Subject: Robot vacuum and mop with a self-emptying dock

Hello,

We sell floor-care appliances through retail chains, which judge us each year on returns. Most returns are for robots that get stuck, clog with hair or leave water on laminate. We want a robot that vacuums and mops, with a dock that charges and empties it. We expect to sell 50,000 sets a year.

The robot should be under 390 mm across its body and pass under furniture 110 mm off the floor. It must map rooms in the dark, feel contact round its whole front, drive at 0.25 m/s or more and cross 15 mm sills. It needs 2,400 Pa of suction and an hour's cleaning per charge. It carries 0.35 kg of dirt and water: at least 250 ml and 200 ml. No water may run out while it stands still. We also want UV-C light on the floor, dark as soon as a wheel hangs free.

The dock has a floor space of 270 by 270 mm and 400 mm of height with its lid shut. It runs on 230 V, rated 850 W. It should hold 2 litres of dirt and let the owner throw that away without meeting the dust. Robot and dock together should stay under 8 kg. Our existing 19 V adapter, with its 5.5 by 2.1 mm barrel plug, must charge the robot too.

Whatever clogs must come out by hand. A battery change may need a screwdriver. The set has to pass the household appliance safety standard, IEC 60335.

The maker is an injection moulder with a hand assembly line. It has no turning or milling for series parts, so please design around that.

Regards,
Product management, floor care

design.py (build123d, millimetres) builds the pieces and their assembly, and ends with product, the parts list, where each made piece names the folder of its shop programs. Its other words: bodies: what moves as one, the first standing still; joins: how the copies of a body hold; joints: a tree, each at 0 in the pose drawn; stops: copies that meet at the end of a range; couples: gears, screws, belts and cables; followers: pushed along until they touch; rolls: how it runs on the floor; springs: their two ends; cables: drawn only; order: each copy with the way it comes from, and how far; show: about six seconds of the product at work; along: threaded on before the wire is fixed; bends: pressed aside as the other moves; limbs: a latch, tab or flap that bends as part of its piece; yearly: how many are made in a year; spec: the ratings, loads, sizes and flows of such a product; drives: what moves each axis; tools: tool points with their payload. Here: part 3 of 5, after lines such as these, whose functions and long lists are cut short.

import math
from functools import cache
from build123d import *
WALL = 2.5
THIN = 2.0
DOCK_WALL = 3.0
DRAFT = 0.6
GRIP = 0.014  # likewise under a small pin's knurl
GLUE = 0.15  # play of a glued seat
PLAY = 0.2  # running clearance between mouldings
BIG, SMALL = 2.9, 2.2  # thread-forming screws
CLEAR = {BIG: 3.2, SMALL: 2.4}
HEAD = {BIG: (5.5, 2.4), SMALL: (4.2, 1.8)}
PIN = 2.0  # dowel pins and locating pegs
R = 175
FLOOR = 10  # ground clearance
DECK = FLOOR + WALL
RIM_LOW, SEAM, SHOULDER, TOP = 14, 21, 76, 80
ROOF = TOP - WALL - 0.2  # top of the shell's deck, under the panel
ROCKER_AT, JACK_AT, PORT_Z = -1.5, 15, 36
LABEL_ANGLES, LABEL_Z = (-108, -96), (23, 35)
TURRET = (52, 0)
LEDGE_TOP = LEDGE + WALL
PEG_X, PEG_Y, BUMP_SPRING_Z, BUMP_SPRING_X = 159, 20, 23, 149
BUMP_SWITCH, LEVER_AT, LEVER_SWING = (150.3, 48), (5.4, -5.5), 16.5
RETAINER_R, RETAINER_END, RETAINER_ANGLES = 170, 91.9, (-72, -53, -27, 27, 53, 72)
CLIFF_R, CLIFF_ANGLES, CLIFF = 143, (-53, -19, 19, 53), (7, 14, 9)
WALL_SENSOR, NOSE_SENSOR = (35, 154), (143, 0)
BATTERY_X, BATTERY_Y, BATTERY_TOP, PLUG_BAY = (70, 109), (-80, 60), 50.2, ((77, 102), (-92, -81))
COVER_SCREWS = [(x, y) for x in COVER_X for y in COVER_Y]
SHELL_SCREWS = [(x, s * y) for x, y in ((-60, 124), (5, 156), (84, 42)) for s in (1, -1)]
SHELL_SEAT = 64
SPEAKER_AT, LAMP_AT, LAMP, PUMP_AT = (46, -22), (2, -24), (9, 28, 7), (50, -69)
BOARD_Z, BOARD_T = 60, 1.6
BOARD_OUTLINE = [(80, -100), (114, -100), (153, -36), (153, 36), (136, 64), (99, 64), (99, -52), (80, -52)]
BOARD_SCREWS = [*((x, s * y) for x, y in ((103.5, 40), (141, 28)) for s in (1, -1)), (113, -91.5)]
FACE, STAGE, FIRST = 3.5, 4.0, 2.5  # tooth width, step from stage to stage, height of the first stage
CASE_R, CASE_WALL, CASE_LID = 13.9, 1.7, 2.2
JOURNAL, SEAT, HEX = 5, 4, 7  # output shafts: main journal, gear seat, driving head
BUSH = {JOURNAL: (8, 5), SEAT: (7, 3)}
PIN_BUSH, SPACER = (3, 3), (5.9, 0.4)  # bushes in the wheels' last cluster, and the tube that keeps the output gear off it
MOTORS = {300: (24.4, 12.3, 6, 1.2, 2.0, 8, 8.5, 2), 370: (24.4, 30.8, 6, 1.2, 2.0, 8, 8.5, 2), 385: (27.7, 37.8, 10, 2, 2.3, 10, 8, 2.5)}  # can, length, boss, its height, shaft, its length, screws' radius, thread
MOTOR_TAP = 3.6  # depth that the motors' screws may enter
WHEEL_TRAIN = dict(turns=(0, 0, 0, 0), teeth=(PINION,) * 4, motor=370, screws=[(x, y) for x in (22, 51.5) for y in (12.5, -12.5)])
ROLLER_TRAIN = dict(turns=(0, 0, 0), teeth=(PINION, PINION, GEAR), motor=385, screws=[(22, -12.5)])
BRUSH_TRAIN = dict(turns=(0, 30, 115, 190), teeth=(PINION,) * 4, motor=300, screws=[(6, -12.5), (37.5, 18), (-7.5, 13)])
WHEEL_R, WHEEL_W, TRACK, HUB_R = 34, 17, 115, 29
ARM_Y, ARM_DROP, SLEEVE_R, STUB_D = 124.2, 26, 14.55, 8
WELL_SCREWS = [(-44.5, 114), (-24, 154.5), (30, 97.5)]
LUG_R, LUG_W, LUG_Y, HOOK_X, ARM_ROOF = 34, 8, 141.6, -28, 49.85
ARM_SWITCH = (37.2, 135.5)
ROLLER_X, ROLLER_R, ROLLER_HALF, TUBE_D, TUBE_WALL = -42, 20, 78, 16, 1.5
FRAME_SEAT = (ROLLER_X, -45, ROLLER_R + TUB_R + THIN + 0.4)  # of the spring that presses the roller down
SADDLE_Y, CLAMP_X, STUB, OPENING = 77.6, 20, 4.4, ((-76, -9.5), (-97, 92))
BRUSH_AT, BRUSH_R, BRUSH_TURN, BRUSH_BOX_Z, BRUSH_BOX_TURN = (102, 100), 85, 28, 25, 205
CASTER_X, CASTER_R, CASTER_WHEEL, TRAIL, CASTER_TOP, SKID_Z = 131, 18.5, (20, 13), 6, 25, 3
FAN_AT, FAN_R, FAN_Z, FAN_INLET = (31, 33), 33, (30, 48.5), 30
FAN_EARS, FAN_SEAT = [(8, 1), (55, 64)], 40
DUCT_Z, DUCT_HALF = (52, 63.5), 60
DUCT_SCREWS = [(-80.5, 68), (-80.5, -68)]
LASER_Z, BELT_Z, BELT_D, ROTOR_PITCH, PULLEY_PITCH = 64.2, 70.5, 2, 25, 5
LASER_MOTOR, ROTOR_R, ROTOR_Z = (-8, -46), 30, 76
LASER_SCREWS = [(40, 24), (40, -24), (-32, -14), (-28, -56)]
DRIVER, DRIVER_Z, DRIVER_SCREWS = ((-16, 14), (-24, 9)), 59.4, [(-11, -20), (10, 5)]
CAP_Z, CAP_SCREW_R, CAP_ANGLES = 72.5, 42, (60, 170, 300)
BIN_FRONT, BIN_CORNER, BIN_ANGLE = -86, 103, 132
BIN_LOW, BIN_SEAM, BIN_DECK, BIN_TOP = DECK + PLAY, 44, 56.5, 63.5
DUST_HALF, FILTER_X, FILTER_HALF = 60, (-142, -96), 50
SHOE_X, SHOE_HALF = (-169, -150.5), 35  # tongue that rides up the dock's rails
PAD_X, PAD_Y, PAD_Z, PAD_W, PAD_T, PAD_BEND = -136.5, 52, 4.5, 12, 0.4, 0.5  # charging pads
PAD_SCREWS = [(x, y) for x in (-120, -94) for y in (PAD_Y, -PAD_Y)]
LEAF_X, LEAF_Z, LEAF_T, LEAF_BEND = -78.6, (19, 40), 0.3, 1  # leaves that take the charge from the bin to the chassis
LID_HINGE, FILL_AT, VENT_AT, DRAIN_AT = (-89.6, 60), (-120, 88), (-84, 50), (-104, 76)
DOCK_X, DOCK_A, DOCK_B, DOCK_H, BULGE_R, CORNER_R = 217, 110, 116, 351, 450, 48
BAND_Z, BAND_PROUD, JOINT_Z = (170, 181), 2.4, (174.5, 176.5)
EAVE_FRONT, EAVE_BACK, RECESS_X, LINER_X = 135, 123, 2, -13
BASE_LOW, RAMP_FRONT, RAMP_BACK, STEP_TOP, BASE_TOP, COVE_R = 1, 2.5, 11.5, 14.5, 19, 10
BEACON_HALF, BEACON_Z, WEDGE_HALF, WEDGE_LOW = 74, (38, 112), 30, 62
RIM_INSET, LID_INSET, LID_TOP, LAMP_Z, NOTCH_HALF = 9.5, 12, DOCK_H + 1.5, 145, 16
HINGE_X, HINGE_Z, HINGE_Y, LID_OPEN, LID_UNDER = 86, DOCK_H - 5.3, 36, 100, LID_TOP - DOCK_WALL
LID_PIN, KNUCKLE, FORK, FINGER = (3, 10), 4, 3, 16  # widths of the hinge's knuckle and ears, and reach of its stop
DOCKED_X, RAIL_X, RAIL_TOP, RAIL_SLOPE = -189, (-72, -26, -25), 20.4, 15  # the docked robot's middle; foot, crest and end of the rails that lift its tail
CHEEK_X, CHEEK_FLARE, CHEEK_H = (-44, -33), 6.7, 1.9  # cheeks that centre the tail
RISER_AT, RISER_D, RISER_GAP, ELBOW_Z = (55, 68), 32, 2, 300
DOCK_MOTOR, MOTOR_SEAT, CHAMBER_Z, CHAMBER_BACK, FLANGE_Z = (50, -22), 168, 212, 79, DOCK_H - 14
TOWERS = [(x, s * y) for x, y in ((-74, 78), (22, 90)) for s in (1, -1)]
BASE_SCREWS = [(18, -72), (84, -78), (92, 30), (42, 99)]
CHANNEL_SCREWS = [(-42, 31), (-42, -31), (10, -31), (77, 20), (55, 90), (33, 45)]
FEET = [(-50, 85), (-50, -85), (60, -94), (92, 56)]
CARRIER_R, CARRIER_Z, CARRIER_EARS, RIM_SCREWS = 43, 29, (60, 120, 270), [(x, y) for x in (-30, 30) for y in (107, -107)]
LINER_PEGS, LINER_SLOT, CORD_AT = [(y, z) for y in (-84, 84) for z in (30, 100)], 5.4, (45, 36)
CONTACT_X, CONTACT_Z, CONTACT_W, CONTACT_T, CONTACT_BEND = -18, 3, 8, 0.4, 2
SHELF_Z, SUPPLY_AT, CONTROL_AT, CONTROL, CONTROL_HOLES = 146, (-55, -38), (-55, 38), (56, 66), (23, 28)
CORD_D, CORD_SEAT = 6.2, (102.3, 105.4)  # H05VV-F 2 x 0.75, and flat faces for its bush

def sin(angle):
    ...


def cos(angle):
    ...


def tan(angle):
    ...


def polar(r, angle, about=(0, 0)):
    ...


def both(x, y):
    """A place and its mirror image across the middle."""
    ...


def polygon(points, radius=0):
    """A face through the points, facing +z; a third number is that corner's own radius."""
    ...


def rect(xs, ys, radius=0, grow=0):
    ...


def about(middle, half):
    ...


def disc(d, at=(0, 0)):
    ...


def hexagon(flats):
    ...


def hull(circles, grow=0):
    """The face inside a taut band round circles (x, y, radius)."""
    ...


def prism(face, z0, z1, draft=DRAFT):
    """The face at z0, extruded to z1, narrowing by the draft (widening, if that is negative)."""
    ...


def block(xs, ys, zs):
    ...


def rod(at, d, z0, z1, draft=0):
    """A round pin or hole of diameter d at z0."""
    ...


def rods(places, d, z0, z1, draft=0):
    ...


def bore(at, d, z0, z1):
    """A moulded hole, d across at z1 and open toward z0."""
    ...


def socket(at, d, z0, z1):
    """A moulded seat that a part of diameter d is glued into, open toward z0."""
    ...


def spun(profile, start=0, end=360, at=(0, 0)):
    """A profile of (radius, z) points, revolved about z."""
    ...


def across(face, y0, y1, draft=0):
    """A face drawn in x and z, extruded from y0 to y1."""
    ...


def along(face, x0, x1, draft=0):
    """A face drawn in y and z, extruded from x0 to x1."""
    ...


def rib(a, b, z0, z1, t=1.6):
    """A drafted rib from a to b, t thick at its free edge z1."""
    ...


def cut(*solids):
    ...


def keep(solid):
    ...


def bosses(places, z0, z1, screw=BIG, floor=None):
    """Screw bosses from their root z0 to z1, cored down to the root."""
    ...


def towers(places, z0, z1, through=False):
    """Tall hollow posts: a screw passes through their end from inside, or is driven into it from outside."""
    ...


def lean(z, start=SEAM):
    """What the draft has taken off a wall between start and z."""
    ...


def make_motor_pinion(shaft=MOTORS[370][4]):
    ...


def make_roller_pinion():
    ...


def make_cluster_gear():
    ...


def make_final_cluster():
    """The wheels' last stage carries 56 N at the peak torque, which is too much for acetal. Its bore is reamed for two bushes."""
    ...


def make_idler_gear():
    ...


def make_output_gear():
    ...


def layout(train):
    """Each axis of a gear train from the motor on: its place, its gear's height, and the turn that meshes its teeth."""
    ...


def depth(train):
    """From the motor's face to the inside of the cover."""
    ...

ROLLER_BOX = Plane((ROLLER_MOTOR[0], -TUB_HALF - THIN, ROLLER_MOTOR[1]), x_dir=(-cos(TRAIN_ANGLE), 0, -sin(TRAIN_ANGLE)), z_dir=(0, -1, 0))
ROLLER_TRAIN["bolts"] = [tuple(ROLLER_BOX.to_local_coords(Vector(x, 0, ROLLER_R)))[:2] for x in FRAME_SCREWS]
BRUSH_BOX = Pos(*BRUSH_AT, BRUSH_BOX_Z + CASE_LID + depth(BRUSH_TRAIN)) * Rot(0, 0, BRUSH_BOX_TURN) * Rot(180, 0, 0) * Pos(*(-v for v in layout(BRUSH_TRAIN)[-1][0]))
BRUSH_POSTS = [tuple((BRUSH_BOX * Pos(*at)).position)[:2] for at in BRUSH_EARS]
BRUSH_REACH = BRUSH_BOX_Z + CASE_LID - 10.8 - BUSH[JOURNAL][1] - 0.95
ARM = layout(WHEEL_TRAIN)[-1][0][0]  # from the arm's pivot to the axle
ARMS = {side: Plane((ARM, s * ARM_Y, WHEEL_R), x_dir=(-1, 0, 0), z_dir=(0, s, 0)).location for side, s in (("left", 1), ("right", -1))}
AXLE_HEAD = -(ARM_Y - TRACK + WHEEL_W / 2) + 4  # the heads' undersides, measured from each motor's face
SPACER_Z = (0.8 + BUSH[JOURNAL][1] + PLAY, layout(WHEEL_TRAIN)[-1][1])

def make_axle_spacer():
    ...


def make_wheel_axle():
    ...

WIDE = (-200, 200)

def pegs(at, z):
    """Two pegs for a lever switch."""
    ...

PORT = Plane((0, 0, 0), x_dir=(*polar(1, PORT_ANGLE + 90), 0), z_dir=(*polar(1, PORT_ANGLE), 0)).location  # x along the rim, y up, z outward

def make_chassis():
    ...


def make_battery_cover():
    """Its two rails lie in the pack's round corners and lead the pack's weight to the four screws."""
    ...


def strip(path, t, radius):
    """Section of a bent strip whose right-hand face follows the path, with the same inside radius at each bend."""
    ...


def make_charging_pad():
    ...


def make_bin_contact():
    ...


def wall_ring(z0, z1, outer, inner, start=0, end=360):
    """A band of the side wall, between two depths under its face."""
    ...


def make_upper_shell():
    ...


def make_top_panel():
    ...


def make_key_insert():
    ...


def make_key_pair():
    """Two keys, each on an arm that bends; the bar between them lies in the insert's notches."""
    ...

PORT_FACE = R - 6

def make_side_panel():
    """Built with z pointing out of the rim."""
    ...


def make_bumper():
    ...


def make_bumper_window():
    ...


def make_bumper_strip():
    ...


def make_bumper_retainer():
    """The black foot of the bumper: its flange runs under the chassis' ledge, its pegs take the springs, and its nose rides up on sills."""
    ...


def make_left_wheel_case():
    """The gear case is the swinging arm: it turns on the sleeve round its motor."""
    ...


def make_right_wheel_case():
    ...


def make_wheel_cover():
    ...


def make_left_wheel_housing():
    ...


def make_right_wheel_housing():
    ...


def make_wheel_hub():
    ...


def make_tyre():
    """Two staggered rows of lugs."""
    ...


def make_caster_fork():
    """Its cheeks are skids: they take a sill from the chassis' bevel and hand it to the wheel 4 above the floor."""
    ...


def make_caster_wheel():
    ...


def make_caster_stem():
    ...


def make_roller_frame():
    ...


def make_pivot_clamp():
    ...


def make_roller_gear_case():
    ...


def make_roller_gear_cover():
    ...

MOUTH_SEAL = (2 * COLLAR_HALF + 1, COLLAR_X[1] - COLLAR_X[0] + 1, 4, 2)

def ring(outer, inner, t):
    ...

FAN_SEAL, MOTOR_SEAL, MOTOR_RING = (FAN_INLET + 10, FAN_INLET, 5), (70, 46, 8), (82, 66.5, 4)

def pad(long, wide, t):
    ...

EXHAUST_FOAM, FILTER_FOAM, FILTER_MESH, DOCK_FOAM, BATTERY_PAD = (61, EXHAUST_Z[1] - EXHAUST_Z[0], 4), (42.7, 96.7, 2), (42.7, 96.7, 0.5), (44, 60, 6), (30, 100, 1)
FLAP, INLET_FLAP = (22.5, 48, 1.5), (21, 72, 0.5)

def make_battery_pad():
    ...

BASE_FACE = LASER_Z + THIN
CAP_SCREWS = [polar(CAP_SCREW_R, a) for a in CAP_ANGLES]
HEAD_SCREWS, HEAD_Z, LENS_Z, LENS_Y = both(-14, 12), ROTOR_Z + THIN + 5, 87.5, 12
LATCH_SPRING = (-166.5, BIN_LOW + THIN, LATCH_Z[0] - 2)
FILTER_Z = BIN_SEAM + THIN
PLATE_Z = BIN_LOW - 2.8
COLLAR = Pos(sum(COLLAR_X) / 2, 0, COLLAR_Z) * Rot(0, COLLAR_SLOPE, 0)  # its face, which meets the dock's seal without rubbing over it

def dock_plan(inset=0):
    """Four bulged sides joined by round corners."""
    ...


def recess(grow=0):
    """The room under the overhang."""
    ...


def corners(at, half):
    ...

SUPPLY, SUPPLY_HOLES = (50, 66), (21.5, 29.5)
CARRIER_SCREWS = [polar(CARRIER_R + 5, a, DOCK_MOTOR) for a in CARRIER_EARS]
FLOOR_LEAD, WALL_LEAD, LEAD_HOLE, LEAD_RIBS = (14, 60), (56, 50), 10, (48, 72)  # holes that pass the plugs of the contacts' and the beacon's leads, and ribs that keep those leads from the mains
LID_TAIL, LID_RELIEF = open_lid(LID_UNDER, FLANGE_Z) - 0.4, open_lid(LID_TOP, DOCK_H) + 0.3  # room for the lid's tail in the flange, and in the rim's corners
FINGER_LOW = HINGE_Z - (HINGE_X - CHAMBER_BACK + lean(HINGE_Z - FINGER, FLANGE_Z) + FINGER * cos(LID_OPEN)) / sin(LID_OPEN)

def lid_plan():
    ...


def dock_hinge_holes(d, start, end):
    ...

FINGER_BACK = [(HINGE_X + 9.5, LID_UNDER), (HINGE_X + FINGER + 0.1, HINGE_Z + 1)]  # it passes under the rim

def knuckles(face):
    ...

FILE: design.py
def make_dock_lid():
    with BuildPart() as p:
        under, front = LID_UNDER, LID_INSET - DOCK_A
        add(prism(lid_plan(), under, LID_TOP, 0))
        fillet(p.edges().group_by(Axis.Z)[-1], 1.2)
        foot = FLANGE_Z + WALL  # the skirt stands on the chamber's flange, so that the vacuum loads neither the hinge nor the seal
        add(prism(dock_plan(LID_INSET) & rect((-200, 66), WIDE), under, foot) - prism(dock_plan(LID_INSET + 1.8), under, foot, -DRAFT))
        cut(prism(rect((-120, front + 6), about(0, NOTCH_HALF + 0.5)), under, foot, -DRAFT), prism(rect((-120, front + 4), about(0, NOTCH_HALF), 3.5), under, LID_TOP, 0))  # finger notch
        add(knuckles(polygon([(HINGE_X - 4.6, under), *FINGER_BACK, (HINGE_X + FINGER, FINGER_LOW), (HINGE_X - 4.4, FINGER_LOW, 3.5)])))
        cut(*dock_hinge_holes(LID_PIN[0] + PLAY, HINGE_Y - KNUCKLE, HINGE_Y + KNUCKLE))
    return p.part


CHAMBER_FLOOR, CHAMBER_TOP, CHAMBER_INSET = CHAMBER_Z + DOCK_WALL, LID_UNDER - 2.2, 16
DOCK_FILTER, FENCE_T, FENCE_H = (DOCK_MOTOR[0] + 2.5, DOCK_MOTOR[1]), 1.2, 4  # the motor's filter, and the fence that keeps it over the grille
BAG_LEAD, BAG_LEAD_D = (48, 38), 2.5  # hole for the bag switch's cores, sealed with hot-melt


def chamber_plan(inset=0):
    return (dock_plan(CHAMBER_INSET + inset) & rect((-200, CHAMBER_BACK - inset), WIDE)).face()


def chamber_room():
    return prism(chamber_plan(DOCK_WALL - 0.2), CHAMBER_TOP, CHAMBER_FLOOR)


RISER_SEAL, RISER_SEAL_Z, RISER_SOCKET = (RISER_D + 8, RISER_D - 0.2, 6), CHAMBER_Z - 10, RISER_D + 5.6  # a foam collar on the riser, and the socket that squeezes it


def standpipe_rooms():
    """The standpipe's bore, and under it a socket with a funnel that finds the riser and slides over its seal."""
    r = RISER_SOCKET / 2
    return [bore(RISER_AT, RISER_D - 4, CHAMBER_Z, ELBOW_Z - 18), spun([(0, CHAMBER_Z), (r - 0.1, CHAMBER_Z), (r + 0.05, RISER_SEAL_Z - 1), (r + 2.6, CHAMBER_Z - 17), (0, CHAMBER_Z - 17)], at=RISER_AT)]


def make_bag_chamber():
    with BuildPart() as p:
        floor = CHAMBER_FLOOR
        add([prism(chamber_plan(), FLANGE_Z, CHAMBER_Z), prism(chamber_plan(), FLANGE_Z + WALL, CHAMBER_TOP), prism(dock_plan(5.2), FLANGE_Z, FLANGE_Z + WALL, 0)])
        cut(chamber_room(), *rods(RIM_SCREWS, CLEAR[SMALL], FLANGE_Z, FLANGE_Z + WALL), block((LID_TAIL, 200), about(0, 78), (FLANGE_Z, FLANGE_Z + WALL)))
        towers(TOWERS, CHAMBER_Z, BAND_Z[0])
        add([rod(RISER_AT, RISER_D, ELBOW_Z - 18, floor - 0.3, -DRAFT), rod(RISER_AT, RISER_SOCKET + 7.4, CHAMBER_Z - 17, CHAMBER_Z + 0.3, -DRAFT)])
        cut(*standpipe_rooms())
        cut(*(prism(rect(about(DOCK_MOTOR[0] + dx, 2.5), about(DOCK_MOTOR[1], half), 1), CHAMBER_Z, floor, 0) for dx, half in ((-14, 15), (-7, 20), (0, 21), (7, 20), (14, 15))))  # grille over the fan
        front, sides = DOCK_FILTER[0] - (DOCK_FOAM[0] + PLAY + FENCE_T) / 2, about(DOCK_FILTER[1], (DOCK_FOAM[1] + PLAY + FENCE_T) / 2)
        fence = [*(((front, y), (CHAMBER_BACK - DOCK_WALL, y)) for y in sides), [(front, y) for y in about(DOCK_FILTER[1], (DOCK_FOAM[1] + PLAY) / 2 + FENCE_T)]]
        add([rib(a, b, floor - 0.3, floor + FENCE_H, FENCE_T) for a, b in fence])
        cut(bore(BAG_LEAD, BAG_LEAD_D, floor, CHAMBER_Z))
        # A fork for each of the lid's knuckles, with a slot for its finger
        ear = polygon([(CHAMBER_BACK - 1, FLANGE_Z + 1), (LID_TAIL - 0.01, FLANGE_Z + 1), (LID_TAIL - 0.01, FLANGE_Z + WALL), (HINGE_X + 3.3, HINGE_Z), (HINGE_X + 3.2, HINGE_Z + 3.4, 3.1), (HINGE_X - 2.5, HINGE_Z + 3.4, 3), (CHAMBER_BACK - 1, HINGE_Z - 1)])
        for y in (HINGE_Y, -HINGE_Y):
            add([across(ear, y - 10, y + 10) & prism(rect(WIDE, (y + s * (KNUCKLE / 2 + 0.1), y + s * (KNUCKLE / 2 + 0.1 + FORK))), FLANGE_Z, LID_TOP) for s in (1, -1)])
            cut(block((CHAMBER_BACK, 200), about(y, KNUCKLE / 2 + 0.1), (FLANGE_Z, FLANGE_Z + WALL)))
        cut(*dock_hinge_holes(LID_PIN[0] - GRIP, HINGE_Y - 6, HINGE_Y + 6))
    return p.part


LID_SEAL_T, LID_SEAL_EDGES = 3, (-1.2, 4.2)


def make_lid_seal():
    with BuildPart() as p:
        add(prism(chamber_plan(LID_SEAL_EDGES[0]) - chamber_plan(LID_SEAL_EDGES[1]), 0, LID_SEAL_T, 0))
    return p.part


def make_lid_liner():
    """A ribbed tray, welded under the lid, that bears the vacuum."""
    with BuildPart() as p:
        top, low = LID_UNDER, LID_UNDER - 7
        add(prism(chamber_plan(5), top, low))
        cut(prism(chamber_plan(5 + WALL), top, low + DOCK_WALL))
        add([rib((x, -86), (x, 86), low + 1, top, 1.6) for x in (-45, -10, 25)] + [rib((-80, y), (69, y), low + 1, top, 1.6) for y in (-52, 0, 52)])
    return p.part


NOZZLE, BAG_COLLAR = 34, 2.5
BAG_BACK = RISER_AT[0] - NOZZLE + 8
BAG_STOP = BAG_BACK + BAG_COLLAR - RISER_AT[0]  # the collar's face, from the riser's axis
BAG_SWITCH, BAG_PRESS = (BAG_STOP + 6, -24.5), 14.5  # the switch that the collar presses, and its lever's turn


def elbow_rooms():
    """About the riser's axis, with z = 0 on the nozzle's axis."""
    return [socket((0, 0), RISER_D + GLUE, -26, -18), bore((0, 0), RISER_D - 4, -18, 0), Solid.make_sphere(RISER_D / 2 - 2)], along(disc(RISER_D - 4.4), 0, -NOZZLE - 30, -DRAFT)


def make_bag_inlet():
    """A shelf beside the nozzle carries the bag's switch, and its edge stops the bag's collar."""
    with BuildPart() as p:
        add([Solid.make_sphere(RISER_D / 2 + 2.2, angle1=0), rod((0, 0), RISER_D + 4.4, 0, -26, DRAFT), along(disc(RISER_D), 0, -NOZZLE)])
        add(prism(rect((BAG_STOP, BAG_SWITCH[0] + 6), (BAG_SWITCH[1] - 7, 0), 1), 0, -THIN))
        pegs(BAG_SWITCH, 0)
        rooms, nozzle = elbow_rooms()
        cut(*rooms)
        cut(nozzle)
    return p.part


def make_riser():
    return ring(RISER_D, RISER_D - 4, CHAMBER_Z - RISER_GAP - BASE_TOP)


def make_riser_seal():
    return ring(*RISER_SEAL)


def carrier_notch():
    """Two arches that let out the motor's air and its leads."""
    return along(hull([(0, CARRIER_Z + 40, 13), (0, 0, 14)]), -CARRIER_R - 0.5, CARRIER_R + 0.5)


def make_motor_carrier():
    with BuildPart() as p:
        add(rod((0, 0), 2 * CARRIER_R, CARRIER_Z, MOTOR_SEAT, DRAFT))
        add([Rot(0, 0, a) * prism(rect((30, CARRIER_R + 9), about(0, 5), 3), CARRIER_Z, CARRIER_Z + DOCK_WALL, 0) for a in CARRIER_EARS])
        cut(rod((0, 0), 2 * (CARRIER_R - DOCK_WALL), CARRIER_Z, MOTOR_SEAT - DOCK_WALL, DRAFT), rod((0, 0), MOTOR_RING[1] + 2, CARRIER_Z, MOTOR_SEAT))
        cut(*rods([polar(CARRIER_R + 5, a) for a in CARRIER_EARS], CLEAR[BIG], CARRIER_Z, CARRIER_Z + DOCK_WALL), carrier_notch())
    return p.part


def make_motor_ring():
    return ring(*MOTOR_RING)


def make_motor_seal():
    return ring(*MOTOR_SEAL)


def make_dock_filter():
    return pad(*DOCK_FOAM)


COVER_TOP = BASE_LOW + 1.6
# The robot is charged and emptied in one position, tail first: its tongue lies on the rails, its collar on the mouth's seal, its pads on the contacts, and its rim against the wedge.
PIVOT_X = CASTER_X + TRAIL
PITCH = math.degrees(math.atan2(RAIL_TOP - PLATE_Z, PIVOT_X + RAIL_X[1] - DOCKED_X))
DOCKED = Pos(DOCKED_X) * Rot(0, 0, 180) * Pos(PIVOT_X) * Rot(0, PITCH, 0) * Pos(-PIVOT_X)
MOUTH = DOCKED * COLLAR * Pos(0, 0, -0.75 * MOUTH_SEAL[3])  # bed of the seal, which the collar squeezes by a quarter
MOUTH_X, MOUTH_HALF, RAIL_HALF = about(MOUTH.position.X, 9), MOUTH_SEAL[0] / 2, SHOE_HALF + 0.3 + THIN
CREST = (DOCKED * Pos(PAD_X, 0, PAD_Z)).position


def channel_plan(grow=0):
    """The dirt's way from the mouth to the riser, 14 high."""
    front, half, (x, y), r = MOUTH_X[0] - grow, MOUTH_HALF + grow, RISER_AT, RISER_D / 2 + grow
    return polygon([(front, -half, 3 + grow), (x + r, -half, 45 + grow), (x + r, y + r, r - 0.1), (x - r, y + r, r - 0.1), (x - r, half, 12 - grow), (front, half, 3 + grow)])


def ramp(drop=0):
    return across(polygon([(-120, -5), (-120, RAMP_FRONT - drop), (-DOCK_A, RAMP_FRONT - drop), (LINER_X, RAMP_BACK - drop), (RECESS_X - 0.3 + drop, RAMP_BACK - drop), (RECESS_X - 0.3 + drop, -5)]), -150, 150)


def cove(gap=0):
    """The blend from the plate up into the recess."""
    middle = (RECESS_X + 1 - COVE_R, RAMP_BACK + COVE_R - 0.05)
    return across(rect((middle[0], RECESS_X - 0.3), (RAMP_BACK - 1, middle[1])) - disc(2 * (COVE_R - gap), middle), -150, 150)


def rail_plan(inset=0, front=RAIL_X[0], end=RAIL_X[2]):
    side = [(front, RAIL_HALF + CHEEK_FLARE - inset), (CHEEK_X[0], RAIL_HALF + CHEEK_FLARE - inset), (CHEEK_X[1], RAIL_HALF - inset), (end, RAIL_HALF - inset)]
    return polygon(side + [(x, -y) for x, y in side[::-1]])


def under_rails(lift=0):
    foot, crest, end = RAIL_X
    return across(polygon([(foot - 2, 0), (foot - 2, RAIL_TOP + lift - (crest - foot + 2) * tan(RAIL_SLOPE)), (crest, RAIL_TOP + lift), (end + 2, RAIL_TOP + lift), (end + 2, 0)]), -60, 60)


def seal_bed(sink=0, half=MOUTH_HALF + MOUTH_SEAL[2] + 0.3):
    """The room over the sloping bed of the mouth's seal."""
    return MOUTH * block((-MOUTH_SEAL[1] / 2 - MOUTH_SEAL[2] - PLAY - sink, 40), about(0, half), (-sink, 20))


def hump(inset=0):
    """The rails' block round the mouth, and behind it the step and the channel's roof; with an inset, the room under them."""
    blocks = [prism(rail_plan(inset, RAIL_X[0] + inset, RAIL_X[2] - inset), RAIL_TOP, BASE_LOW, -DRAFT) & under_rails(),
              prism(rect((RAIL_X[1] - 3, RECESS_X - 0.4 - inset), about(0, RAIL_HALF - 0.1 - inset)), STEP_TOP - inset, BASE_LOW, -DRAFT),
              prism(rect((RAIL_X[1] - 3, 10), about(0, MOUTH_HALF + MOUTH_SEAL[2] + 0.6 - inset)), BASE_TOP - inset, BASE_LOW, -DRAFT)]  # the roof stands 4.5 above the step
    return [solid - (seal_bed(0.6 * inset, 60) if inset else seal_bed()) for solid in blocks]


@cache
def base_body():
    front = prism(dock_plan(1.8), BASE_LOW, BASE_TOP) & (ramp() + cove())
    rear = prism(dock_plan(3.9), BASE_LOW, BASE_TOP) & block((RECESS_X - 0.4, 200), WIDE, WIDE)
    return front + [rear, *hump()]


def dock_mouth_room():
    return prism(rect(MOUTH_X, about(0, MOUTH_HALF - 0.3), 3), RAIL_TOP, BASE_LOW, -DRAFT)

def make_dock_base():
    with BuildPart() as p:
        add(base_body())
        # Cheeks on the rails: they draw the robot's tongue to the middle from 7 either side
        cheeks = prism(rail_plan(0.05, end=RAIL_X[2] - 0.05), RAIL_TOP + CHEEK_H, RAMP_BACK, -DRAFT) - prism(rail_plan(THIN - 0.1, -70, -20), RAMP_BACK, RAIL_TOP + CHEEK_H, -DRAFT)
        add(cheeks & under_rails(CHEEK_H) & prism(rect((CHEEK_X[0] - 1, RAIL_X[2] - 0.1), WIDE), RAMP_BACK, RAIL_TOP + CHEEK_H))
        roof = ramp(WALL) + [prism(rect((RECESS_X + 1.9, 200), WIDE), BASE_TOP - WALL, 0, -DRAFT), *hump(WALL)]
        hollow = prism(dock_plan(6) & rect((-84, 200), WIDE), BASE_LOW, BASE_TOP + 3) & roof
        cut(hollow - prism(channel_plan(THIN), COVER_TOP, BASE_TOP + 3, -DRAFT), prism(channel_plan(), BASE_LOW, BASE_TOP + 3) & roof, dock_mouth_room())
        # Socket with a lead-in for 32 mm pipe, which is up to 0.2 larger
        add(rod(RISER_AT, RISER_D + 4.6, BASE_TOP + 14, BASE_TOP - 0.3, -DRAFT))
        r = RISER_D / 2 + PLAY
        cut(spun([(0, BASE_TOP), (r, BASE_TOP), (r + 0.14, BASE_TOP + 13), (r + 1, BASE_TOP + 14), (0, BASE_TOP + 14)], at=RISER_AT), rod(RISER_AT, RISER_D - 4, BASE_LOW, BASE_TOP))
        cut(*rods(BASE_SCREWS, CLEAR[BIG], BASE_LOW, BASE_TOP), rod(FLOOR_LEAD, LEAD_HOLE, BASE_LOW, BASE_TOP))
        cut(*rods(TOWERS[:2], 7, BASE_LOW, BASE_TOP), *rods(TOWERS[2:], LEAD_HOLE, BASE_LOW, BASE_TOP))  # a driver reaches the chamber's screws through these
        for at in CHANNEL_SCREWS:
            bosses([at], BASE_TOP - WALL if at[0] > 0 else RAMP_BACK + 1, COVER_TOP + 1.8, SMALL, COVER_TOP + 8)
        add([rod(at, 11, 3, 7 if at[0] < 0 else BASE_TOP - 1, -DRAFT) for at in FEET])
        cut(*(bore(at, 7, 3, BASE_TOP - WALL) for at in FEET[2:]))
        # Notch that the caster runs into when the robot parks nose first, and windows and bosses for the contacts
        cut(prism(hull([(CASTER_X - DOCK_X, 0, 21), (-150, 0, 30)]), 0, BASE_TOP, 0))
        cut(*(block((CREST.X - 10.5, CREST.X + 6), about(y, CONTACT_W / 2 + 0.6), (0, BASE_TOP)) for y in (PAD_Y, -PAD_Y)))
        bosses(both(CONTACT_X, PAD_Y), RAMP_BACK - WALL, CONTACT_Z + CONTACT_T, SMALL, CONTACT_Z + 6.7)
    return p.part


def make_channel_cover():
    with BuildPart() as p:
        add(prism(channel_plan(2.6) + [disc(9.6, at) for at in CHANNEL_SCREWS], BASE_LOW, COVER_TOP, 0))
        add(rods(CHANNEL_SCREWS, 6.8, COVER_TOP, COVER_TOP + 1.8))
        cut(*rods(CHANNEL_SCREWS, 4.5, BASE_LOW, COVER_TOP + 0.4), *rods(CHANNEL_SCREWS, CLEAR[SMALL], BASE_LOW, BASE_TOP))
    return p.part


CONTACT_FREE = 3.7  # degrees that it is bent further than it sits, under the pad or the parked robot's nose: 2 at the crest, 0.8 N


def contact_path():
    """The contact's strip as (x, z) corners of its underside; its tip stays under the plate, where nothing can catch it."""
    flanks, low = (52, 68), CONTACT_Z + 0.6
    apex = CREST.Z - CONTACT_T - CONTACT_BEND + CONTACT_BEND * cos((flanks[1] - flanks[0]) / 2) / cos(sum(flanks) / 2)
    return [(CREST.X - (apex - low) / tan(flanks[0]), low), (CREST.X, apex), (CREST.X + (apex - low) / tan(flanks[1]), low), (CONTACT_X - 4, CONTACT_Z), (CONTACT_X + 6, CONTACT_Z)]


def make_dock_contact():
    with BuildPart() as p:
        add(across(strip(contact_path(), CONTACT_T, CONTACT_BEND), -CONTACT_W / 2, CONTACT_W / 2))
        cut(rod((CONTACT_X, 0), CLEAR[SMALL], 0, 5))
    return p.part


def liner_body(inset=0):
    half, back = DOCK_B - 1.8 - inset, RECESS_X - 1.5 + inset
    return prism(polygon([(LINER_X + inset, 0.3 - half, 12 - inset), (back, -half), (back, half), (LINER_X + inset, half - 0.3, 12 - inset)]), RAMP_BACK + 0.1 - inset, EAVE_FRONT, 0)


def wedge(inset=0):
    """The block under the overhang: the laser ranges it while the robot backs in, and it stops the tail."""
    side = across(polygon([(LINER_X + 3, WEDGE_LOW + 2 * inset), (LINER_X - 1 + inset, WEDGE_LOW + 2 * inset + 0.2), (LINER_X - 9 + inset, EAVE_BACK - 1 - inset), (LINER_X + 3, EAVE_BACK - 0.5 - inset)]), -50, 50)
    return side & along(rect(about(0, WEDGE_HALF - inset), WIDE), LINER_X + 3, LINER_X - 12, 2)


def beacon_plan(gap=0):
    (low, top), a, b = BEACON_Z, BEACON_HALF + gap, WEDGE_HALF + 0.3 - gap
    return polygon([(-a, low - gap, 7), (a, low - gap, 7), (a, top + gap, 2), (b, top + gap), (b, WEDGE_LOW - 0.3 + gap), (-b, WEDGE_LOW - 0.3 + gap), (-b, top + gap), (-a, top + gap, 2)])


def mouth_notch():
    return block((-30, 5), about(0, RAIL_HALF + 0.3), (0, STEP_TOP + PLAY)) + block((-30, 5), about(0, MOUTH_HALF + MOUTH_SEAL[2] + 1), (0, BASE_TOP + PLAY))


def make_recess_liner():
    with BuildPart() as p:
        add(liner_body())
        cut(liner_body(WALL))
        keep(recess(-0.15))
        add(wedge() & block((-50, LINER_X + 1), WIDE, WIDE))
        cut(wedge(THIN), along(beacon_plan(0.15), LINER_X - 1, LINER_X + 1), along(rect(about(0, 26), (42, 58), 3), -20, 0), mouth_notch(), cove(0.2))
        add([along(disc(4.4, at), RECESS_X - 1.5, LINER_X + 1, -DRAFT) for at in LINER_PEGS] + [along(disc(4 - GLUE, at), RECESS_X - 1.5, RECESS_X + 1.5) for at in LINER_PEGS])
        add([along(disc(PIN - GLUE, (y, 50)), LINER_X + 1.5, LINER_X + WALL + 2.8) for y in (30, -30)])
    return p.part


def make_beacon_window():
    with BuildPart() as p:
        add(along(beacon_plan(), LINER_X - 0.6, LINER_X + 1))
    return p.part


# ---------------------------------------------------------------- boards
def make_main_board():
    with BuildPart() as p:
        add(prism(polygon(BOARD_OUTLINE), 0, BOARD_T, 0))
        cut(*rods(BOARD_SCREWS, CLEAR[BIG], 0, BOARD_T))
    return p.part


def make_dock_board():
    with BuildPart() as p:
        add(block(about(0, CONTROL[0] / 2), about(0, CONTROL[1] / 2), (0, BOARD_T)))
        cut(*rods(corners((0, 0), CONTROL_HOLES), CLEAR[BIG], 0, BOARD_T))
    return p.part


# ---------------------------------------------------------------- springs: wire, outer diameter, active coils, free length, fitted length
WHEEL_SPRING = (0.9, 7.5, 40, 55, ARM - LUG_W / 2 - HOOK_X)  # wound open; 8.6 N at the tyre, which leaves the mop its share of the weight
BUMPER_SPRING = (0.4, 5.2, 5, 13, PEG_X - 0.04 - BUMP_SPRING_X)
FRAME_SPRING = (0.6, 9, 8, 35, ROOF - WALL - FRAME_SEAT[2])
CATCH_SPRING = (0.5, 5.6, 10, 25, LATCH_SPRING[2] - LATCH_SPRING[1])


def coil(wire, outer, coils, free, fitted):
    return ring(outer, outer - 2 * wire, fitted)


def make_wheel_spring():
    return coil(*WHEEL_SPRING)


def make_bumper_spring():
    return coil(*BUMPER_SPRING)


def make_frame_spring():
    return coil(*FRAME_SPRING)


def make_latch_spring():
    return coil(*CATCH_SPRING)


# ---------------------------------------------------------------- bought parts, to their catalogue sizes
def screw(d, length, head, high, point):
    with BuildPart() as p:
        add(spun([(0, -length), (d / 2 - point * 0.4, -length), (d / 2, point - length), (d / 2, 0), (head / 2, 0), (head / 2, high * 0.5), (head / 3, high), (0, high)]))
        cut(*(Rot(0, 0, a) * block(about(0, head / 4), about(0, d / 10), (high * 0.45, high)) for a in (0, 90)))
    return p.part


def tapping(d, length):
    return screw(d, length, *HEAD[d], 0.8 * d)


def dowel(d, length):
    with BuildPart() as p:
        Cylinder(d / 2, length, align=(Align.CENTER, Align.CENTER, Align.MIN))
        chamfer(p.edges().filter_by(GeomType.CIRCLE), 0.2)
    return p.part


def bush(shaft):
    return ring(BUSH[shaft][0], shaft + 0.04, BUSH[shaft][1])


def inner_ring(d, outer, wide):
    return ring(d + 0.32 * (outer - d), d, wide)


def outer_ring(d, outer, wide):
    return ring(outer, d + 0.32 * (outer - d) + 0.1, wide)


def motor_can(size, encoder=False):
    can, long, boss, high, shaft, _, screws, thread = MOTORS[size]
    with BuildPart() as p:
        add([spun([(0, 0), (can / 2, 0, 0.8), (can / 2, -long, 0.8), (0, -long)]), rod((0, 0), boss, 0, high)])
        add([block(about(x, 0.2), about(0, 1), (-long - 2.5, -long)) for x in (9, -9)])
        if encoder:
            add([rod((0, 0), can - 1, -long - 3, -long - 2), block((-5, 5), (7.5, 10.5), (-long - 6.5, -long - 3))])  # Hall board and its socket
        cut(rod((0, 0), shaft + 0.06, -long - 4 if encoder else 1 - long, high), *rods(both(0, screws), thread, -MOTOR_TAP, 0))
    return p.part


def motor_shaft(size, encoder=False):
    _, long, _, _, shaft, out, _, _ = MOTORS[size]
    with BuildPart() as p:
        add(rod((0, 0), shaft, -long - 6 if encoder else 1.1 - long, out))
        if encoder:
            add(rod((0, 0), 12, -long - 6, -long - 3.5))  # eight-pole magnet
    return p.part


FAN_OUTLET = ((-14, 16), 47)


def make_fan_housing():
    """Scroll, outlet, ears and the brushless motor under it."""
    with BuildPart() as p:
        low, top = FAN_Z
        scroll = lambda inset: hull([(0, 0, FAN_R - 2 - inset), (-2, 0, FAN_R - inset), (1, 3, FAN_R - 2 - inset)]) + rect((FAN_OUTLET[0][0] + inset, FAN_OUTLET[0][1] - inset), (0, FAN_OUTLET[1] + inset))
        add([prism(scroll(0), low, top, 0), rod((0, 0), 34, low - 12, low), block((-12, 12), (-22, 12), (low - 13.2, low - 12))])
        add([prism(hull([(x - FAN_AT[0], y - FAN_AT[1], 4.2), (0, 0, 8)]), FAN_SEAT, FAN_SEAT + WALL, 0) for x, y in FAN_EARS])
        cut(prism(scroll(1.5), low + 1.5, top - 1.5, 0), rod((0, 0), FAN_INLET, top - 2, top), rod((0, 0), 3.06, low - 11, low + 2))
        cut(*(rod((x - FAN_AT[0], y - FAN_AT[1]), CLEAR[BIG], low, top) for x, y in FAN_EARS))
    return p.part


def impeller(r, z0, z1, count):
    add([rod((0, 0), 2 * r, z0, z0 + 1), rod((0, 0), 10, z0, z0 + 5)])
    add([Rot(0, 0, 360 * k / count) * Pos(r * 0.42, 0) * Rot(0, 0, 50) * block((0, r * 0.66), about(0, 0.4), (z0 + 0.5, z1)) for k in range(count)])


def make_fan_impeller():
    with BuildPart() as p:
        impeller(FAN_R - 6, FAN_Z[0] + 2, FAN_Z[1] - 2.5, 9)
        add(rod((0, 0), 3, FAN_Z[0] - 10.9, FAN_Z[0] + 3))
    return p.part


def make_dock_motor():
    """Through-flow vacuum motor; z = 0 is the seat under its fan housing."""
    with BuildPart() as p:
        add([spun([(0, 0), (52, 0, 2), (52, 35, 8), (0, 35)]), spun([(0, 0), (34, 0), (34, -58, 4), (14, -62), (14, -76), (0, -76)]), block((-6, 6), (-33, 33), (-72, -60))])
        cut(spun([(0, 10), (50, 10), (50, 33, 6), (18, 33), (18, 35), (0, 35)]), rod((0, 0), 39, -56, -4), rod((0, 0), 8.06, -74, 10))
        cut(*(rod(polar(27, a), 9, -70, 10) for a in range(30, 360, 60)))
    return p.part


def make_dock_rotor():
    with BuildPart() as p:
        impeller(45, 11, 27, 9)
        add([rod((0, 0), 8, -73.9, 12), rod((0, 0), 38, -42, -10), rod((0, 0), 22, -55, -42)])
    return p.part


PACK = (37.4, 138, 37.4)


def make_battery():
    """Eight 18650 cells and their protection board in a sleeve."""
    with BuildPart() as p:
        add(across(rect(about(0, PACK[0] / 2), (0, PACK[2]), 9), -PACK[1] / 2, PACK[1] / 2))
    return p.part


def module(size, lenses=(), up=0):
    """A small potted sensor or lamp; lenses look down, or along x at the height up."""
    with BuildPart() as p:
        add(block(about(0, size[0] / 2), about(0, size[1] / 2), (0, size[2])))
        add([along(disc(4.5, (y, up)), 0, size[0] / 2 + 1.2) if up else rod((0, y), 4, -1.6, 0) for y in lenses])
    return p.part


def make_switch_body():
    """Lever microswitch 12.8 x 6.5 x 5.8, lying on its side."""
    with BuildPart() as p:
        add([block((-1.5, 5), about(0, 6.4), (-2.9, 2.9)), *(block((-5, -1.5), about(y, 0.2), (-0.5, 0.5)) for y in (-5, 0, 5))])
        add([rod(LEVER_AT, 1.8, s * 2.1, s * 2.9) for s in (1, -1)])
        cut(*rods(both(0, 3.25), PIN, -3, 3), rod(LEVER_AT, 0.84, -3, 3))
    return p.part


def make_switch_lever():
    with BuildPart() as p:
        add([rod(LEVER_AT, 0.8, -2.9, 2.9), Pos(*LEVER_AT) * Rot(0, 0, -LEVER_SWING) * block(about(0, 0.15), (0, 12.8), (-2, 2))])
    return p.part


def make_rocker():
    with BuildPart() as p:
        add([prism(rect(about(0, 5.25), about(0, 7.5), 0.8), 0, 1.5, 0), block(about(0, 4.2), about(0, 6.7), (-10.5, 0)), *(block(about(0, 1.4), about(y, 0.25), (-16.5, -10.5)) for y in (0, 5))])
        add(along(polygon([(-5.6, 1.4), (5.6, 1.4), (5.6, 2), (0, 2.6), (-5.6, 4.4)]), -3.6, 3.6))
        for s in (1, -1):
            cut(block(about(0, 2.6), (s * 5.3, s * 7), (-9, 0)))
            add(along(polygon([(s * y, z) for y, z in ((6.1, -9.2), (6.7, -9.2), (6.7, -5), (7.25, -1.85), (6.1, -1.85))]), -2, 2))  # snap arm
    return p.part


def make_jack():
    with BuildPart() as p:
        add([rod((0, 0), 10, 0, 2), rod((0, 0), 8, -8, 0), rod((0, 0), 6.5, -13, -8)])
        cut(rod((0, 0), 5.7, -7, 2) - rod((0, 0), 2.1, -7, 0.5))
    return p.part


def make_jack_nut():
    with BuildPart() as p:
        add(prism(hexagon(10), 0, 2, 0))
        cut(rod((0, 0), 8, 0, 2))
    return p.part


def make_pump():
    with BuildPart() as p:
        add([rod((0, 0), 15, 0, 20), prism(rect((-7.5, 7.5), (-7.5, 7.5), 3), 20, 32, 0), rod((0, -3), 3, 32, 37)])
    return p.part


def make_speaker():
    with BuildPart() as p:
        add(spun([(12, 0), (14, 0), (14, 1.8), (11, 3.2), (6.75, 3.2), (6.75, 5), (0, 5), (0, 1), (12, 1)]))
    return p.part


def make_air_nipple():
    with BuildPart() as p:
        add(spun([(1, -5), (1.95, -4), (1.95, -1.1), (4.2, -1.1), (4.2, -0.2), (3, -0.2), (3, 1.6), (4.2, 1.6), (4.2, 2.6), (1.6, 2.6), (1.6, 8), (1, 8)]))
    return p.part


def make_drain_valve():
    """Umbrella valve; z = 0 is its seat. It opens at 1.5 kPa, and a full tank presses with 0.4."""
    with BuildPart() as p:
        add(spun([(0, -0.8), (1.2, -0.7), (4, -0.35), (4, 0), (1.05, 0), (1.05, THIN), (1.4, THIN + 0.2), (0.6, 4), (0, 4)]))
    return p.part


def make_vent_valve():
    """Duckbill: it lets the pump's air into the tank, and no water out."""
    with BuildPart() as p:
        bill = lambda wall: rod((0, 0), 5.6 - 2 * wall, 0, 9) & across(polygon([(-2.8 + wall, 0), (2.8 - wall, 0), (2.8 - wall, 3.5), (0.65 - wall, 9 - wall), (wall - 0.65, 9 - wall), (-2.8 + wall, 3.5)]), -3, 3)
        add([rod((0, 0), 7.6, 0, 0.8), bill(0)])
        cut(bill(0.6))
    return p.part


def make_laser_head():
    """Laser diode and line camera on their board."""
    with BuildPart() as p:
        add([prism(disc(54) & rect((-20, 22), WIDE), 0, 1.2, 0), prism(rect((-4, 19), (-18, 18), 2), 1.2, 9, 0)])
        add([along(disc(6.4, (y, LENS_Z - HEAD_Z + 0.6)), 18, 24) for y in (LENS_Y, -LENS_Y)])
        cut(*rods(HEAD_SCREWS, CLEAR[SMALL], 0, 2))
    return p.part


def make_laser_driver():
    with BuildPart() as p:
        add([prism(rect(*DRIVER, 2), 0, 1.2, 0), rod((0, 0), 3, 1.2, 4.4), block((-8, -2), (-14, -8), (1.2, 3)), block((9, DRIVER[0][1]), (-16, -6), (-3.4, 0))])
        cut(*rods(DRIVER_SCREWS, CLEAR[SMALL], 0, 2))
    return p.part


def make_laser_belt():
    with BuildPart() as p:
        path = hull([(0, 0, ROTOR_PITCH), (*LASER_MOTOR, PULLEY_PITCH)]).outer_wire()
        add(Solid.sweep(Plane(path @ 0, z_dir=path % 0) * disc(BELT_D), path))
    return p.part


def make_hepa_pack():
    """Pleated paper in a card edge."""
    with BuildPart() as p:
        add(prism(rect(about(0, 21.6), about(0, 48.6), 2.6), 0, 6.6, 0))
        cut(*(block((-20, 20), about(y, 1.1), (0.6, 7) if k % 2 else (-1, 6)) for k, y in enumerate(range(-45, 46, 3))))
    return p.part


def make_dust_bag():
    with BuildPart() as p:
        plan = lambda t: (chamber_plan(5 + t) & rect((-200, BAG_BACK - t), WIDE)).face()
        add([prism(plan(0), CHAMBER_FLOOR, FLANGE_Z + 4, 0), along(rect(about(RISER_AT[1], 21), about(ELBOW_Z, 32), 4), BAG_BACK, BAG_BACK + BAG_COLLAR)])
        cut(prism(plan(0.8), CHAMBER_FLOOR + 0.8, FLANGE_Z + 3.2, 0), along(disc(RISER_D - 0.8, (RISER_AT[1], ELBOW_Z)), BAG_BACK - 2, BAG_BACK + 3))
    return p.part


def make_power_supply():
    with BuildPart() as p:
        add([block(about(0, SUPPLY[0] / 2), about(0, SUPPLY[1] / 2), (0, BOARD_T)), block((-10, 10), (-8, 12), (BOARD_T, 20)), block((-17, -3), (-29, -12), (BOARD_T, 17))])
        add([rod((9, -20), 12, BOARD_T, 22), rod((-8, 22), 8, BOARD_T, 14), block((18, 24), (-18, -2), (BOARD_T, 11)), block((2, 14), (26, 32), (BOARD_T, 9))])
        cut(*rods(corners((0, 0), SUPPLY_HOLES), CLEAR[BIG], 0, BOARD_T))
    return p.part


def make_beacon():
    with BuildPart() as p:
        add([along(rect(about(0, 34), about(0, 7), 1), 0, 1.6), *(along(disc(4, (y, 0)), -1.1, 0) for y in (-18, 0, 18)), block((1.6, 6), (16, 24), (-2, 2))])
        cut(*(along(disc(PIN, (y, 0)), -1, 2) for y in (30, -30)))
    return p.part


def make_dock_lamp():
    with BuildPart() as p:
        add(spun([(0, -3), (0.6, -3), (0.6, 0), (1.9, 0), (1.9, 1), (1.5, 1), (1.5, 3.6, 1.2), (0, 3.6)]))
    return p.part


def make_cord_grip():
    with BuildPart() as p:
        add(spun([(CORD_D / 2, -9), (4.6, -9), (5.5, -3.3), (5, -3.3), (5, 0), (6, 0), (6, 2.5), (CORD_D / 2, 2.5)]))
        cut(*(Rot(0, 0, a) * block(about(0, 7), about(0, 0.6), (-9, 0)) for a in (0, 90)), rod((0, 0), 7.6, -9, 0))
    return p.part


def make_mains_plug():
    with BuildPart() as p:
        add([prism(polygon([(0, -5), (22, -17), (38, -17), (38, 17), (22, 17), (0, 5)], 2), 0, 14, 0), *(along(disc(4, (y, 7)), 38, 57) for y in (9.5, -9.5))])
    return p.part


def make_foot():
    with BuildPart() as p:
        Cylinder(5, 3, align=(Align.CENTER, Align.CENTER, Align.MAX))
    return p.part


def make_label():
    with BuildPart() as p:
        add(wall_ring(*LABEL_Z, -0.2, 0, *LABEL_ANGLES))
        keep(Rot(0, 0, sum(LABEL_ANGLES) / 2) * along(rect(about(0, R * sin((LABEL_ANGLES[1] - LABEL_ANGLES[0]) / 2) - 0.1), LABEL_Z, 1.5), R - 5, R + 1))
    return p.part


# ---------------------------------------------------------------- where the repeated pieces sit, by the group that they belong to
HERE = Location()
FLIP = Rot(180, 0, 0)
TO_X = Rot(0, 90, 0)  # turns z to +x
DOCK = Pos(DOCK_X, 0, 0)
LASER = Pos(*TURRET)
ROLLER = Plane((ROLLER_X, 0, ROLLER_R), x_dir=(1, 0, 0), z_dir=(0, 1, 0)).location
BRUSH = Pos(*BRUSH_AT) * Rot(0, 0, BRUSH_TURN)
CASTER = Pos(CASTER_X, 0, 0)
CASTER_AXLE = CASTER * Pos(-TRAIL, 0, CASTER_WHEEL[0] / 2) * Rot(-90, 0, 0)
LASER_DRIVE = LASER * Pos(*LASER_MOTOR, LASER_Z) * Rot(0, 0, 90)
VACUUM = DOCK * Pos(*DOCK_MOTOR, MOTOR_SEAT + MOTOR_RING[2] - 0.5)
FILTER = Pos(sum(FILTER_X) / 2, 0, FILTER_Z + 1.2)
INLET_FLAP_AT = Pos(BIN_FRONT - THIN, 0, BIN_SEAM) * Rot(0, DRAFT - 90, 0) * Pos(-1 - INLET_FLAP[0] / 2)
BOXES = {"left": (ARMS["left"], WHEEL_TRAIN), "right": (ARMS["right"], WHEEL_TRAIN), "roller": (ROLLER_BOX.location, ROLLER_TRAIN), "brush": (BRUSH_BOX, BRUSH_TRAIN)}
SIDES = {"left": 1, "right": -1}


def down(places, z, frame=HERE):
    return [frame * Pos(*at, z) for at in places]


def up(places, z, frame=HERE):
    return [frame * Pos(*at, z) * FLIP for at in places]


def shaft_at(box, k, z=None):
    """Axis k of a gearbox, at the height z or at its gear's, turned into mesh."""
    frame, train = BOXES[box]
    at, level, turn = layout(train)[k]
    return frame * (Pos(*at, level) * Rot(0, 0, turn) if z is None else Pos(*at, z))


def on_wall(y, z, inset=0):
    """The x of the dock's bulged front or rear wall."""
    return DOCK_A - BULGE_R + math.sqrt((BULGE_R - inset - lean(z, JOINT_Z[0])) ** 2 - y**2)


def cover_screws(box, kind="screws"):
    return down(BOXES[box][1][kind], depth(BOXES[box][1]) + CASE_LID, BOXES[box][0])


WHEEL_MOTORS = {side: ARMS[side] * Rot(0, 0, 90 - 90 * s) for side, s in SIDES.items()}
WHEELS = {side: shaft_at(side, -1, TRACK - ARM_Y) for side in SIDES}
SWITCHES = {f"{side} {name}": [Pos(x, s * y, z + 2.9) * Rot(90 - 90 * s, 0, 0)] for side, s in SIDES.items() for name, (x, y), z in (("bump", BUMP_SWITCH, LEDGE_TOP), ("drop", ARM_SWITCH, ARM_ROOF + WALL))}
BAG_SENSOR = DOCK * Pos(*RISER_AT, ELBOW_Z) * Pos(*BAG_SWITCH, 2.9) * Rot(0, 180, 0)
PLACES = {
    "Cluster gear": {box: [shaft_at(box, k) for k in range(1, count + 1)] for box, count in zip(BOXES, (2, 2, 1, 3))},
    "Final cluster": {side: [shaft_at(side, 3)] for side in SIDES},
    "Pin bush": {side: [shaft_at(side, 3) * Pos(0, 0, z) for z in (0, STAGE + FACE + 0.2 - PIN_BUSH[1])] for side in SIDES},
    "Motor pinion": {box: [shaft_at(box, 0) * Pos(0, 0, -0.2)] for box in ("left", "right", "brush")},
    "Output gear": {box: [shaft_at(box, -1)] for box in BOXES},
    "Gear pin": {box: [shaft_at(box, k, 0.7) for k in (1, 2, 3)] for box in ("left", "right", "brush")},
    "Main bush": {box: [shaft_at(box, -1, depth(BRUSH_TRAIN) + BRUSH_REACH if box == "brush" else 0.8)] for box in BOXES},
    "Tail bush": {box: [shaft_at(box, -1, 0.8 if box == "brush" else depth(BOXES[box][1]))] for box in BOXES},
    "Switch body": {**SWITCHES, "bag": [BAG_SENSOR]},
    "Switch lever": {**SWITCHES, "bag": [BAG_SENSOR * Pos(*LEVER_AT) * Rot(0, 0, BAG_PRESS) * Pos(*LEVER_AT).inverse()]},
    "Motor screw": {box: down(both(0, MOTORS[300][6]), THIN, frame) for box, frame in (*ARMS.items(), ("brush", BRUSH_BOX), ("laser", LASER_DRIVE))},
    "Big screw": {
        "shell": up(SHELL_SCREWS, SHELL_SEAT - WALL),
        **{side: down([(x, s * y) for x, y in WELL_SCREWS], WHEEL_R + WALL) for side, s in SIDES.items()},
        "brush": down(BRUSH_POSTS, BRUSH_BOX_Z + CASE_LID), "laser": down(LASER_SCREWS, BASE_FACE, LASER), "board": down(BOARD_SCREWS, BOARD_Z + BOARD_T),
        "fan": down(FAN_EARS, FAN_SEAT + WALL), "duct": down(DUCT_SCREWS, DUCT_Z[0] + THIN),
        "base": up(BASE_SCREWS, BASE_TOP - WALL, DOCK), "carrier": down(CARRIER_SCREWS, CARRIER_Z + DOCK_WALL, DOCK), "chamber": up(TOWERS, BAND_Z[0] - WALL, DOCK),
        "shelf": down(corners(SUPPLY_AT, SUPPLY_HOLES) + corners(CONTROL_AT, CONTROL_HOLES), SHELF_Z + BOARD_T, DOCK)},
    "Case screw": {**{box: cover_screws(box) for box in BOXES}, "retainer": up([polar(RETAINER_R, a) for a in RETAINER_ANGLES], SEAM - WALL), "rim": up(RIM_SCREWS, FLANGE_Z, DOCK), "pad": up(PAD_SCREWS, PLATE_Z - PAD_T)},
    "Small screw": {"clamp": down(both(CLAMP_X, SADDLE_Y), ROLLER_R + THIN), "battery": up(COVER_SCREWS, FLOOR + THIN), "cap": down(CAP_SCREWS, CAP_Z + THIN, LASER), "head": down(HEAD_SCREWS, HEAD_Z + 1.2, LASER),
                    "driver": up(DRIVER_SCREWS, DRIVER_Z, LASER), "leaf": down(both(LEAF_X, PAD_Y), LEAF_Z[0] + LEAF_T), "channel": up(CHANNEL_SCREWS, COVER_TOP + 0.4, DOCK), "contact": up(both(CONTACT_X, PAD_Y), CONTACT_Z, DOCK)},
    "Hinge pin": {"bin": [Pos(LID_HINGE[0], s * (DUST_HALF - 1), LID_HINGE[1]) * Rot(-90 * s, 0, 0) for s in (1, -1)]},
}


def copies(piece, shape):
    return [at * shape for group in PLACES[piece].values() for at in group]


def named(piece, *groups):
    """The names of a repeated piece's copies in those groups."""
    tags = [tag for tag, group in PLACES[piece].items() for _ in group]
    return [f"{piece}-{k}" for k, tag in enumerate(tags, 1) if tag in groups]


def one(piece, group):
    return named(piece, group)[0]


def every(piece, count):
    return [f"{piece}-{k + 1}" for k in range(count)]


def placed(places, shape):
    return [at * shape for at in places]


if __name__ == "__main__":
    assembly = Compound(children=[
        HERE * make_chassis(),  # Chassis-1
        HERE * make_upper_shell(),  # Upper shell-1
        HERE * make_top_panel(),  # Top panel-1
        HERE * make_key_insert(),  # Key insert-1
        HERE * make_key_pair(),  # Key pair-1
        PORT * make_side_panel(),  # Side panel-1
        PORT * Pos(ROCKER_AT, PORT_Z, PORT_FACE) * make_rocker(),  # Rocker switch-1
        PORT * Pos(JACK_AT, PORT_Z, PORT_FACE) * make_jack(),  # Jack-1
        PORT * Pos(JACK_AT, PORT_Z, PORT_FACE - 3.8) * make_jack_nut(),  # Jack nut-1
        HERE * make_label(),  # Label-1
        HERE * make_bumper(),  # Bumper-1
        HERE * make_bumper_window(),  # Bumper window-1
        HERE * make_bumper_strip(),  # Bumper strip-1
        HERE * make_bumper_retainer(),  # Bumper retainer-1
        *placed([Pos(*at, BUMP_SPRING_Z) * TO_X for at in both(BUMP_SPRING_X, PEG_Y)], make_bumper_spring()),  # Bumper spring
        *copies("Switch body", make_switch_body()),  # Switch body
        *copies("Switch lever", make_switch_lever()),  # Switch lever
        Pos(sum(BATTERY_X) / 2, sum(BATTERY_Y) / 2, BATTERY_TOP - PACK[2]) * make_battery(),  # Battery-1
        Pos(sum(BATTERY_X) / 2, sum(BATTERY_Y) / 2, FLOOR + THIN) * make_battery_pad(),  # Battery pad-1
        HERE * make_battery_cover(),  # Battery cover-1
        *placed(down(both(0, PAD_Y), 0), make_charging_pad()),  # Charging pad
        *placed(down(both(0, PAD_Y), 0), make_bin_contact()),  # Bin contact
        *placed([Pos(*polar(CLIFF_R, a), DECK) * Rot(0, 0, a) for a in CLIFF_ANGLES], module(CLIFF, (-3, 3))),  # Cliff sensor
        *placed([Pos(*NOSE_SENSOR, CASTER_TOP + WALL), *(Pos(WALL_SENSOR[0], s * WALL_SENSOR[1], LEDGE_TOP) * Rot(0, 0, 90 * s) for s in (1, -1))], module((*CLIFF[:2], 24), (-3.2, 3.2), 19.5)),  # Range sensor
        Pos(*LAMP_AT, DECK) * module(LAMP, (-8, 0, 8)),  # UV lamp-1
        Pos(*SPEAKER_AT, DECK) * make_speaker(),  # Speaker-1
        Pos(*PUMP_AT, DECK) * make_pump(),  # Pump-1
        Pos(BIN_FRONT + 1.2, *VENT_AT) * TO_X * make_air_nipple(),  # Air nipple-1
        Pos(0, 0, BOARD_Z) * make_main_board(),  # Main board-1
        ARMS["left"] * make_left_wheel_case(),  # Left wheel case-1
        ARMS["right"] * make_right_wheel_case(),  # Right wheel case-1
        *placed(ARMS.values(), make_wheel_cover()),  # Wheel cover
        *placed(WHEEL_MOTORS.values(), motor_can(370, True)),  # Wheel motor
        *placed(ARMS.values(), motor_shaft(370, True)),  # Wheel motor shaft
        *placed([shaft_at(side, -1, AXLE_HEAD) for side in SIDES], make_wheel_axle()),  # Wheel axle
        *placed(WHEELS.values(), make_wheel_hub()),  # Wheel hub
        *placed(WHEELS.values(), make_tyre()),  # Tyre

        HERE * make_left_wheel_housing(),  # Left wheel housing-1
        HERE * make_right_wheel_housing(),  # Right wheel housing-1
        *placed([Pos(*at, WHEEL_R + LUG_R) * TO_X for at in both(HOOK_X, LUG_Y)], make_wheel_spring()),  # Wheel spring
        *copies("Motor pinion", make_motor_pinion()),  # Motor pinion
        *copies("Cluster gear", make_cluster_gear()),  # Cluster gear
        *copies("Final cluster", make_final_cluster()),  # Final cluster
        *copies("Pin bush", ring(PIN_BUSH[0] + 0.02, PIN + 0.04, PIN_BUSH[1])),  # Pin bush
        *placed([shaft_at(side, -1, SPACER_Z[0]) for side in SIDES], make_axle_spacer()),  # Axle spacer
        *copies("Output gear", make_output_gear()),  # Output gear
        *copies("Gear pin", dowel(PIN, 20)),  # Gear pin
        *copies("Main bush", bush(JOURNAL)),  # Main bush
        *copies("Tail bush", bush(SEAT)),  # Tail bush
        CASTER * make_caster_fork(),  # Caster fork-1
        CASTER * Pos(0, 0, CASTER_TOP - 0.8 - THIN) * make_caster_stem(),  # Caster stem-1
        CASTER_AXLE * make_caster_wheel(),  # Caster wheel-1
        CASTER_AXLE * Pos(0, 0, -9) * dowel(PIN, 18),  # Caster pin-1
        HERE * make_roller_frame(),  # Roller frame-1
        *placed(down(both(CLAMP_X, SADDLE_Y), ROLLER_R), make_pivot_clamp()),  # Pivot clamp
        ROLLER_BOX.location * make_roller_gear_case(),  # Roller gear case-1
        ROLLER_BOX.location * make_roller_gear_cover(),  # Roller gear cover-1
        ROLLER_BOX.location * motor_can(385),  # Roller motor-1
        ROLLER_BOX.location * motor_shaft(385),  # Roller motor shaft-1
        shaft_at("roller", 0) * Pos(0, 0, -0.2) * make_roller_pinion(),  # Roller pinion-1
        shaft_at("roller", 2) * make_idler_gear(),  # Idler gear-1
        *placed([shaft_at("roller", k, 0.7) for k in (1, 2)], dowel(PIN, 12)),  # Roller gear pin
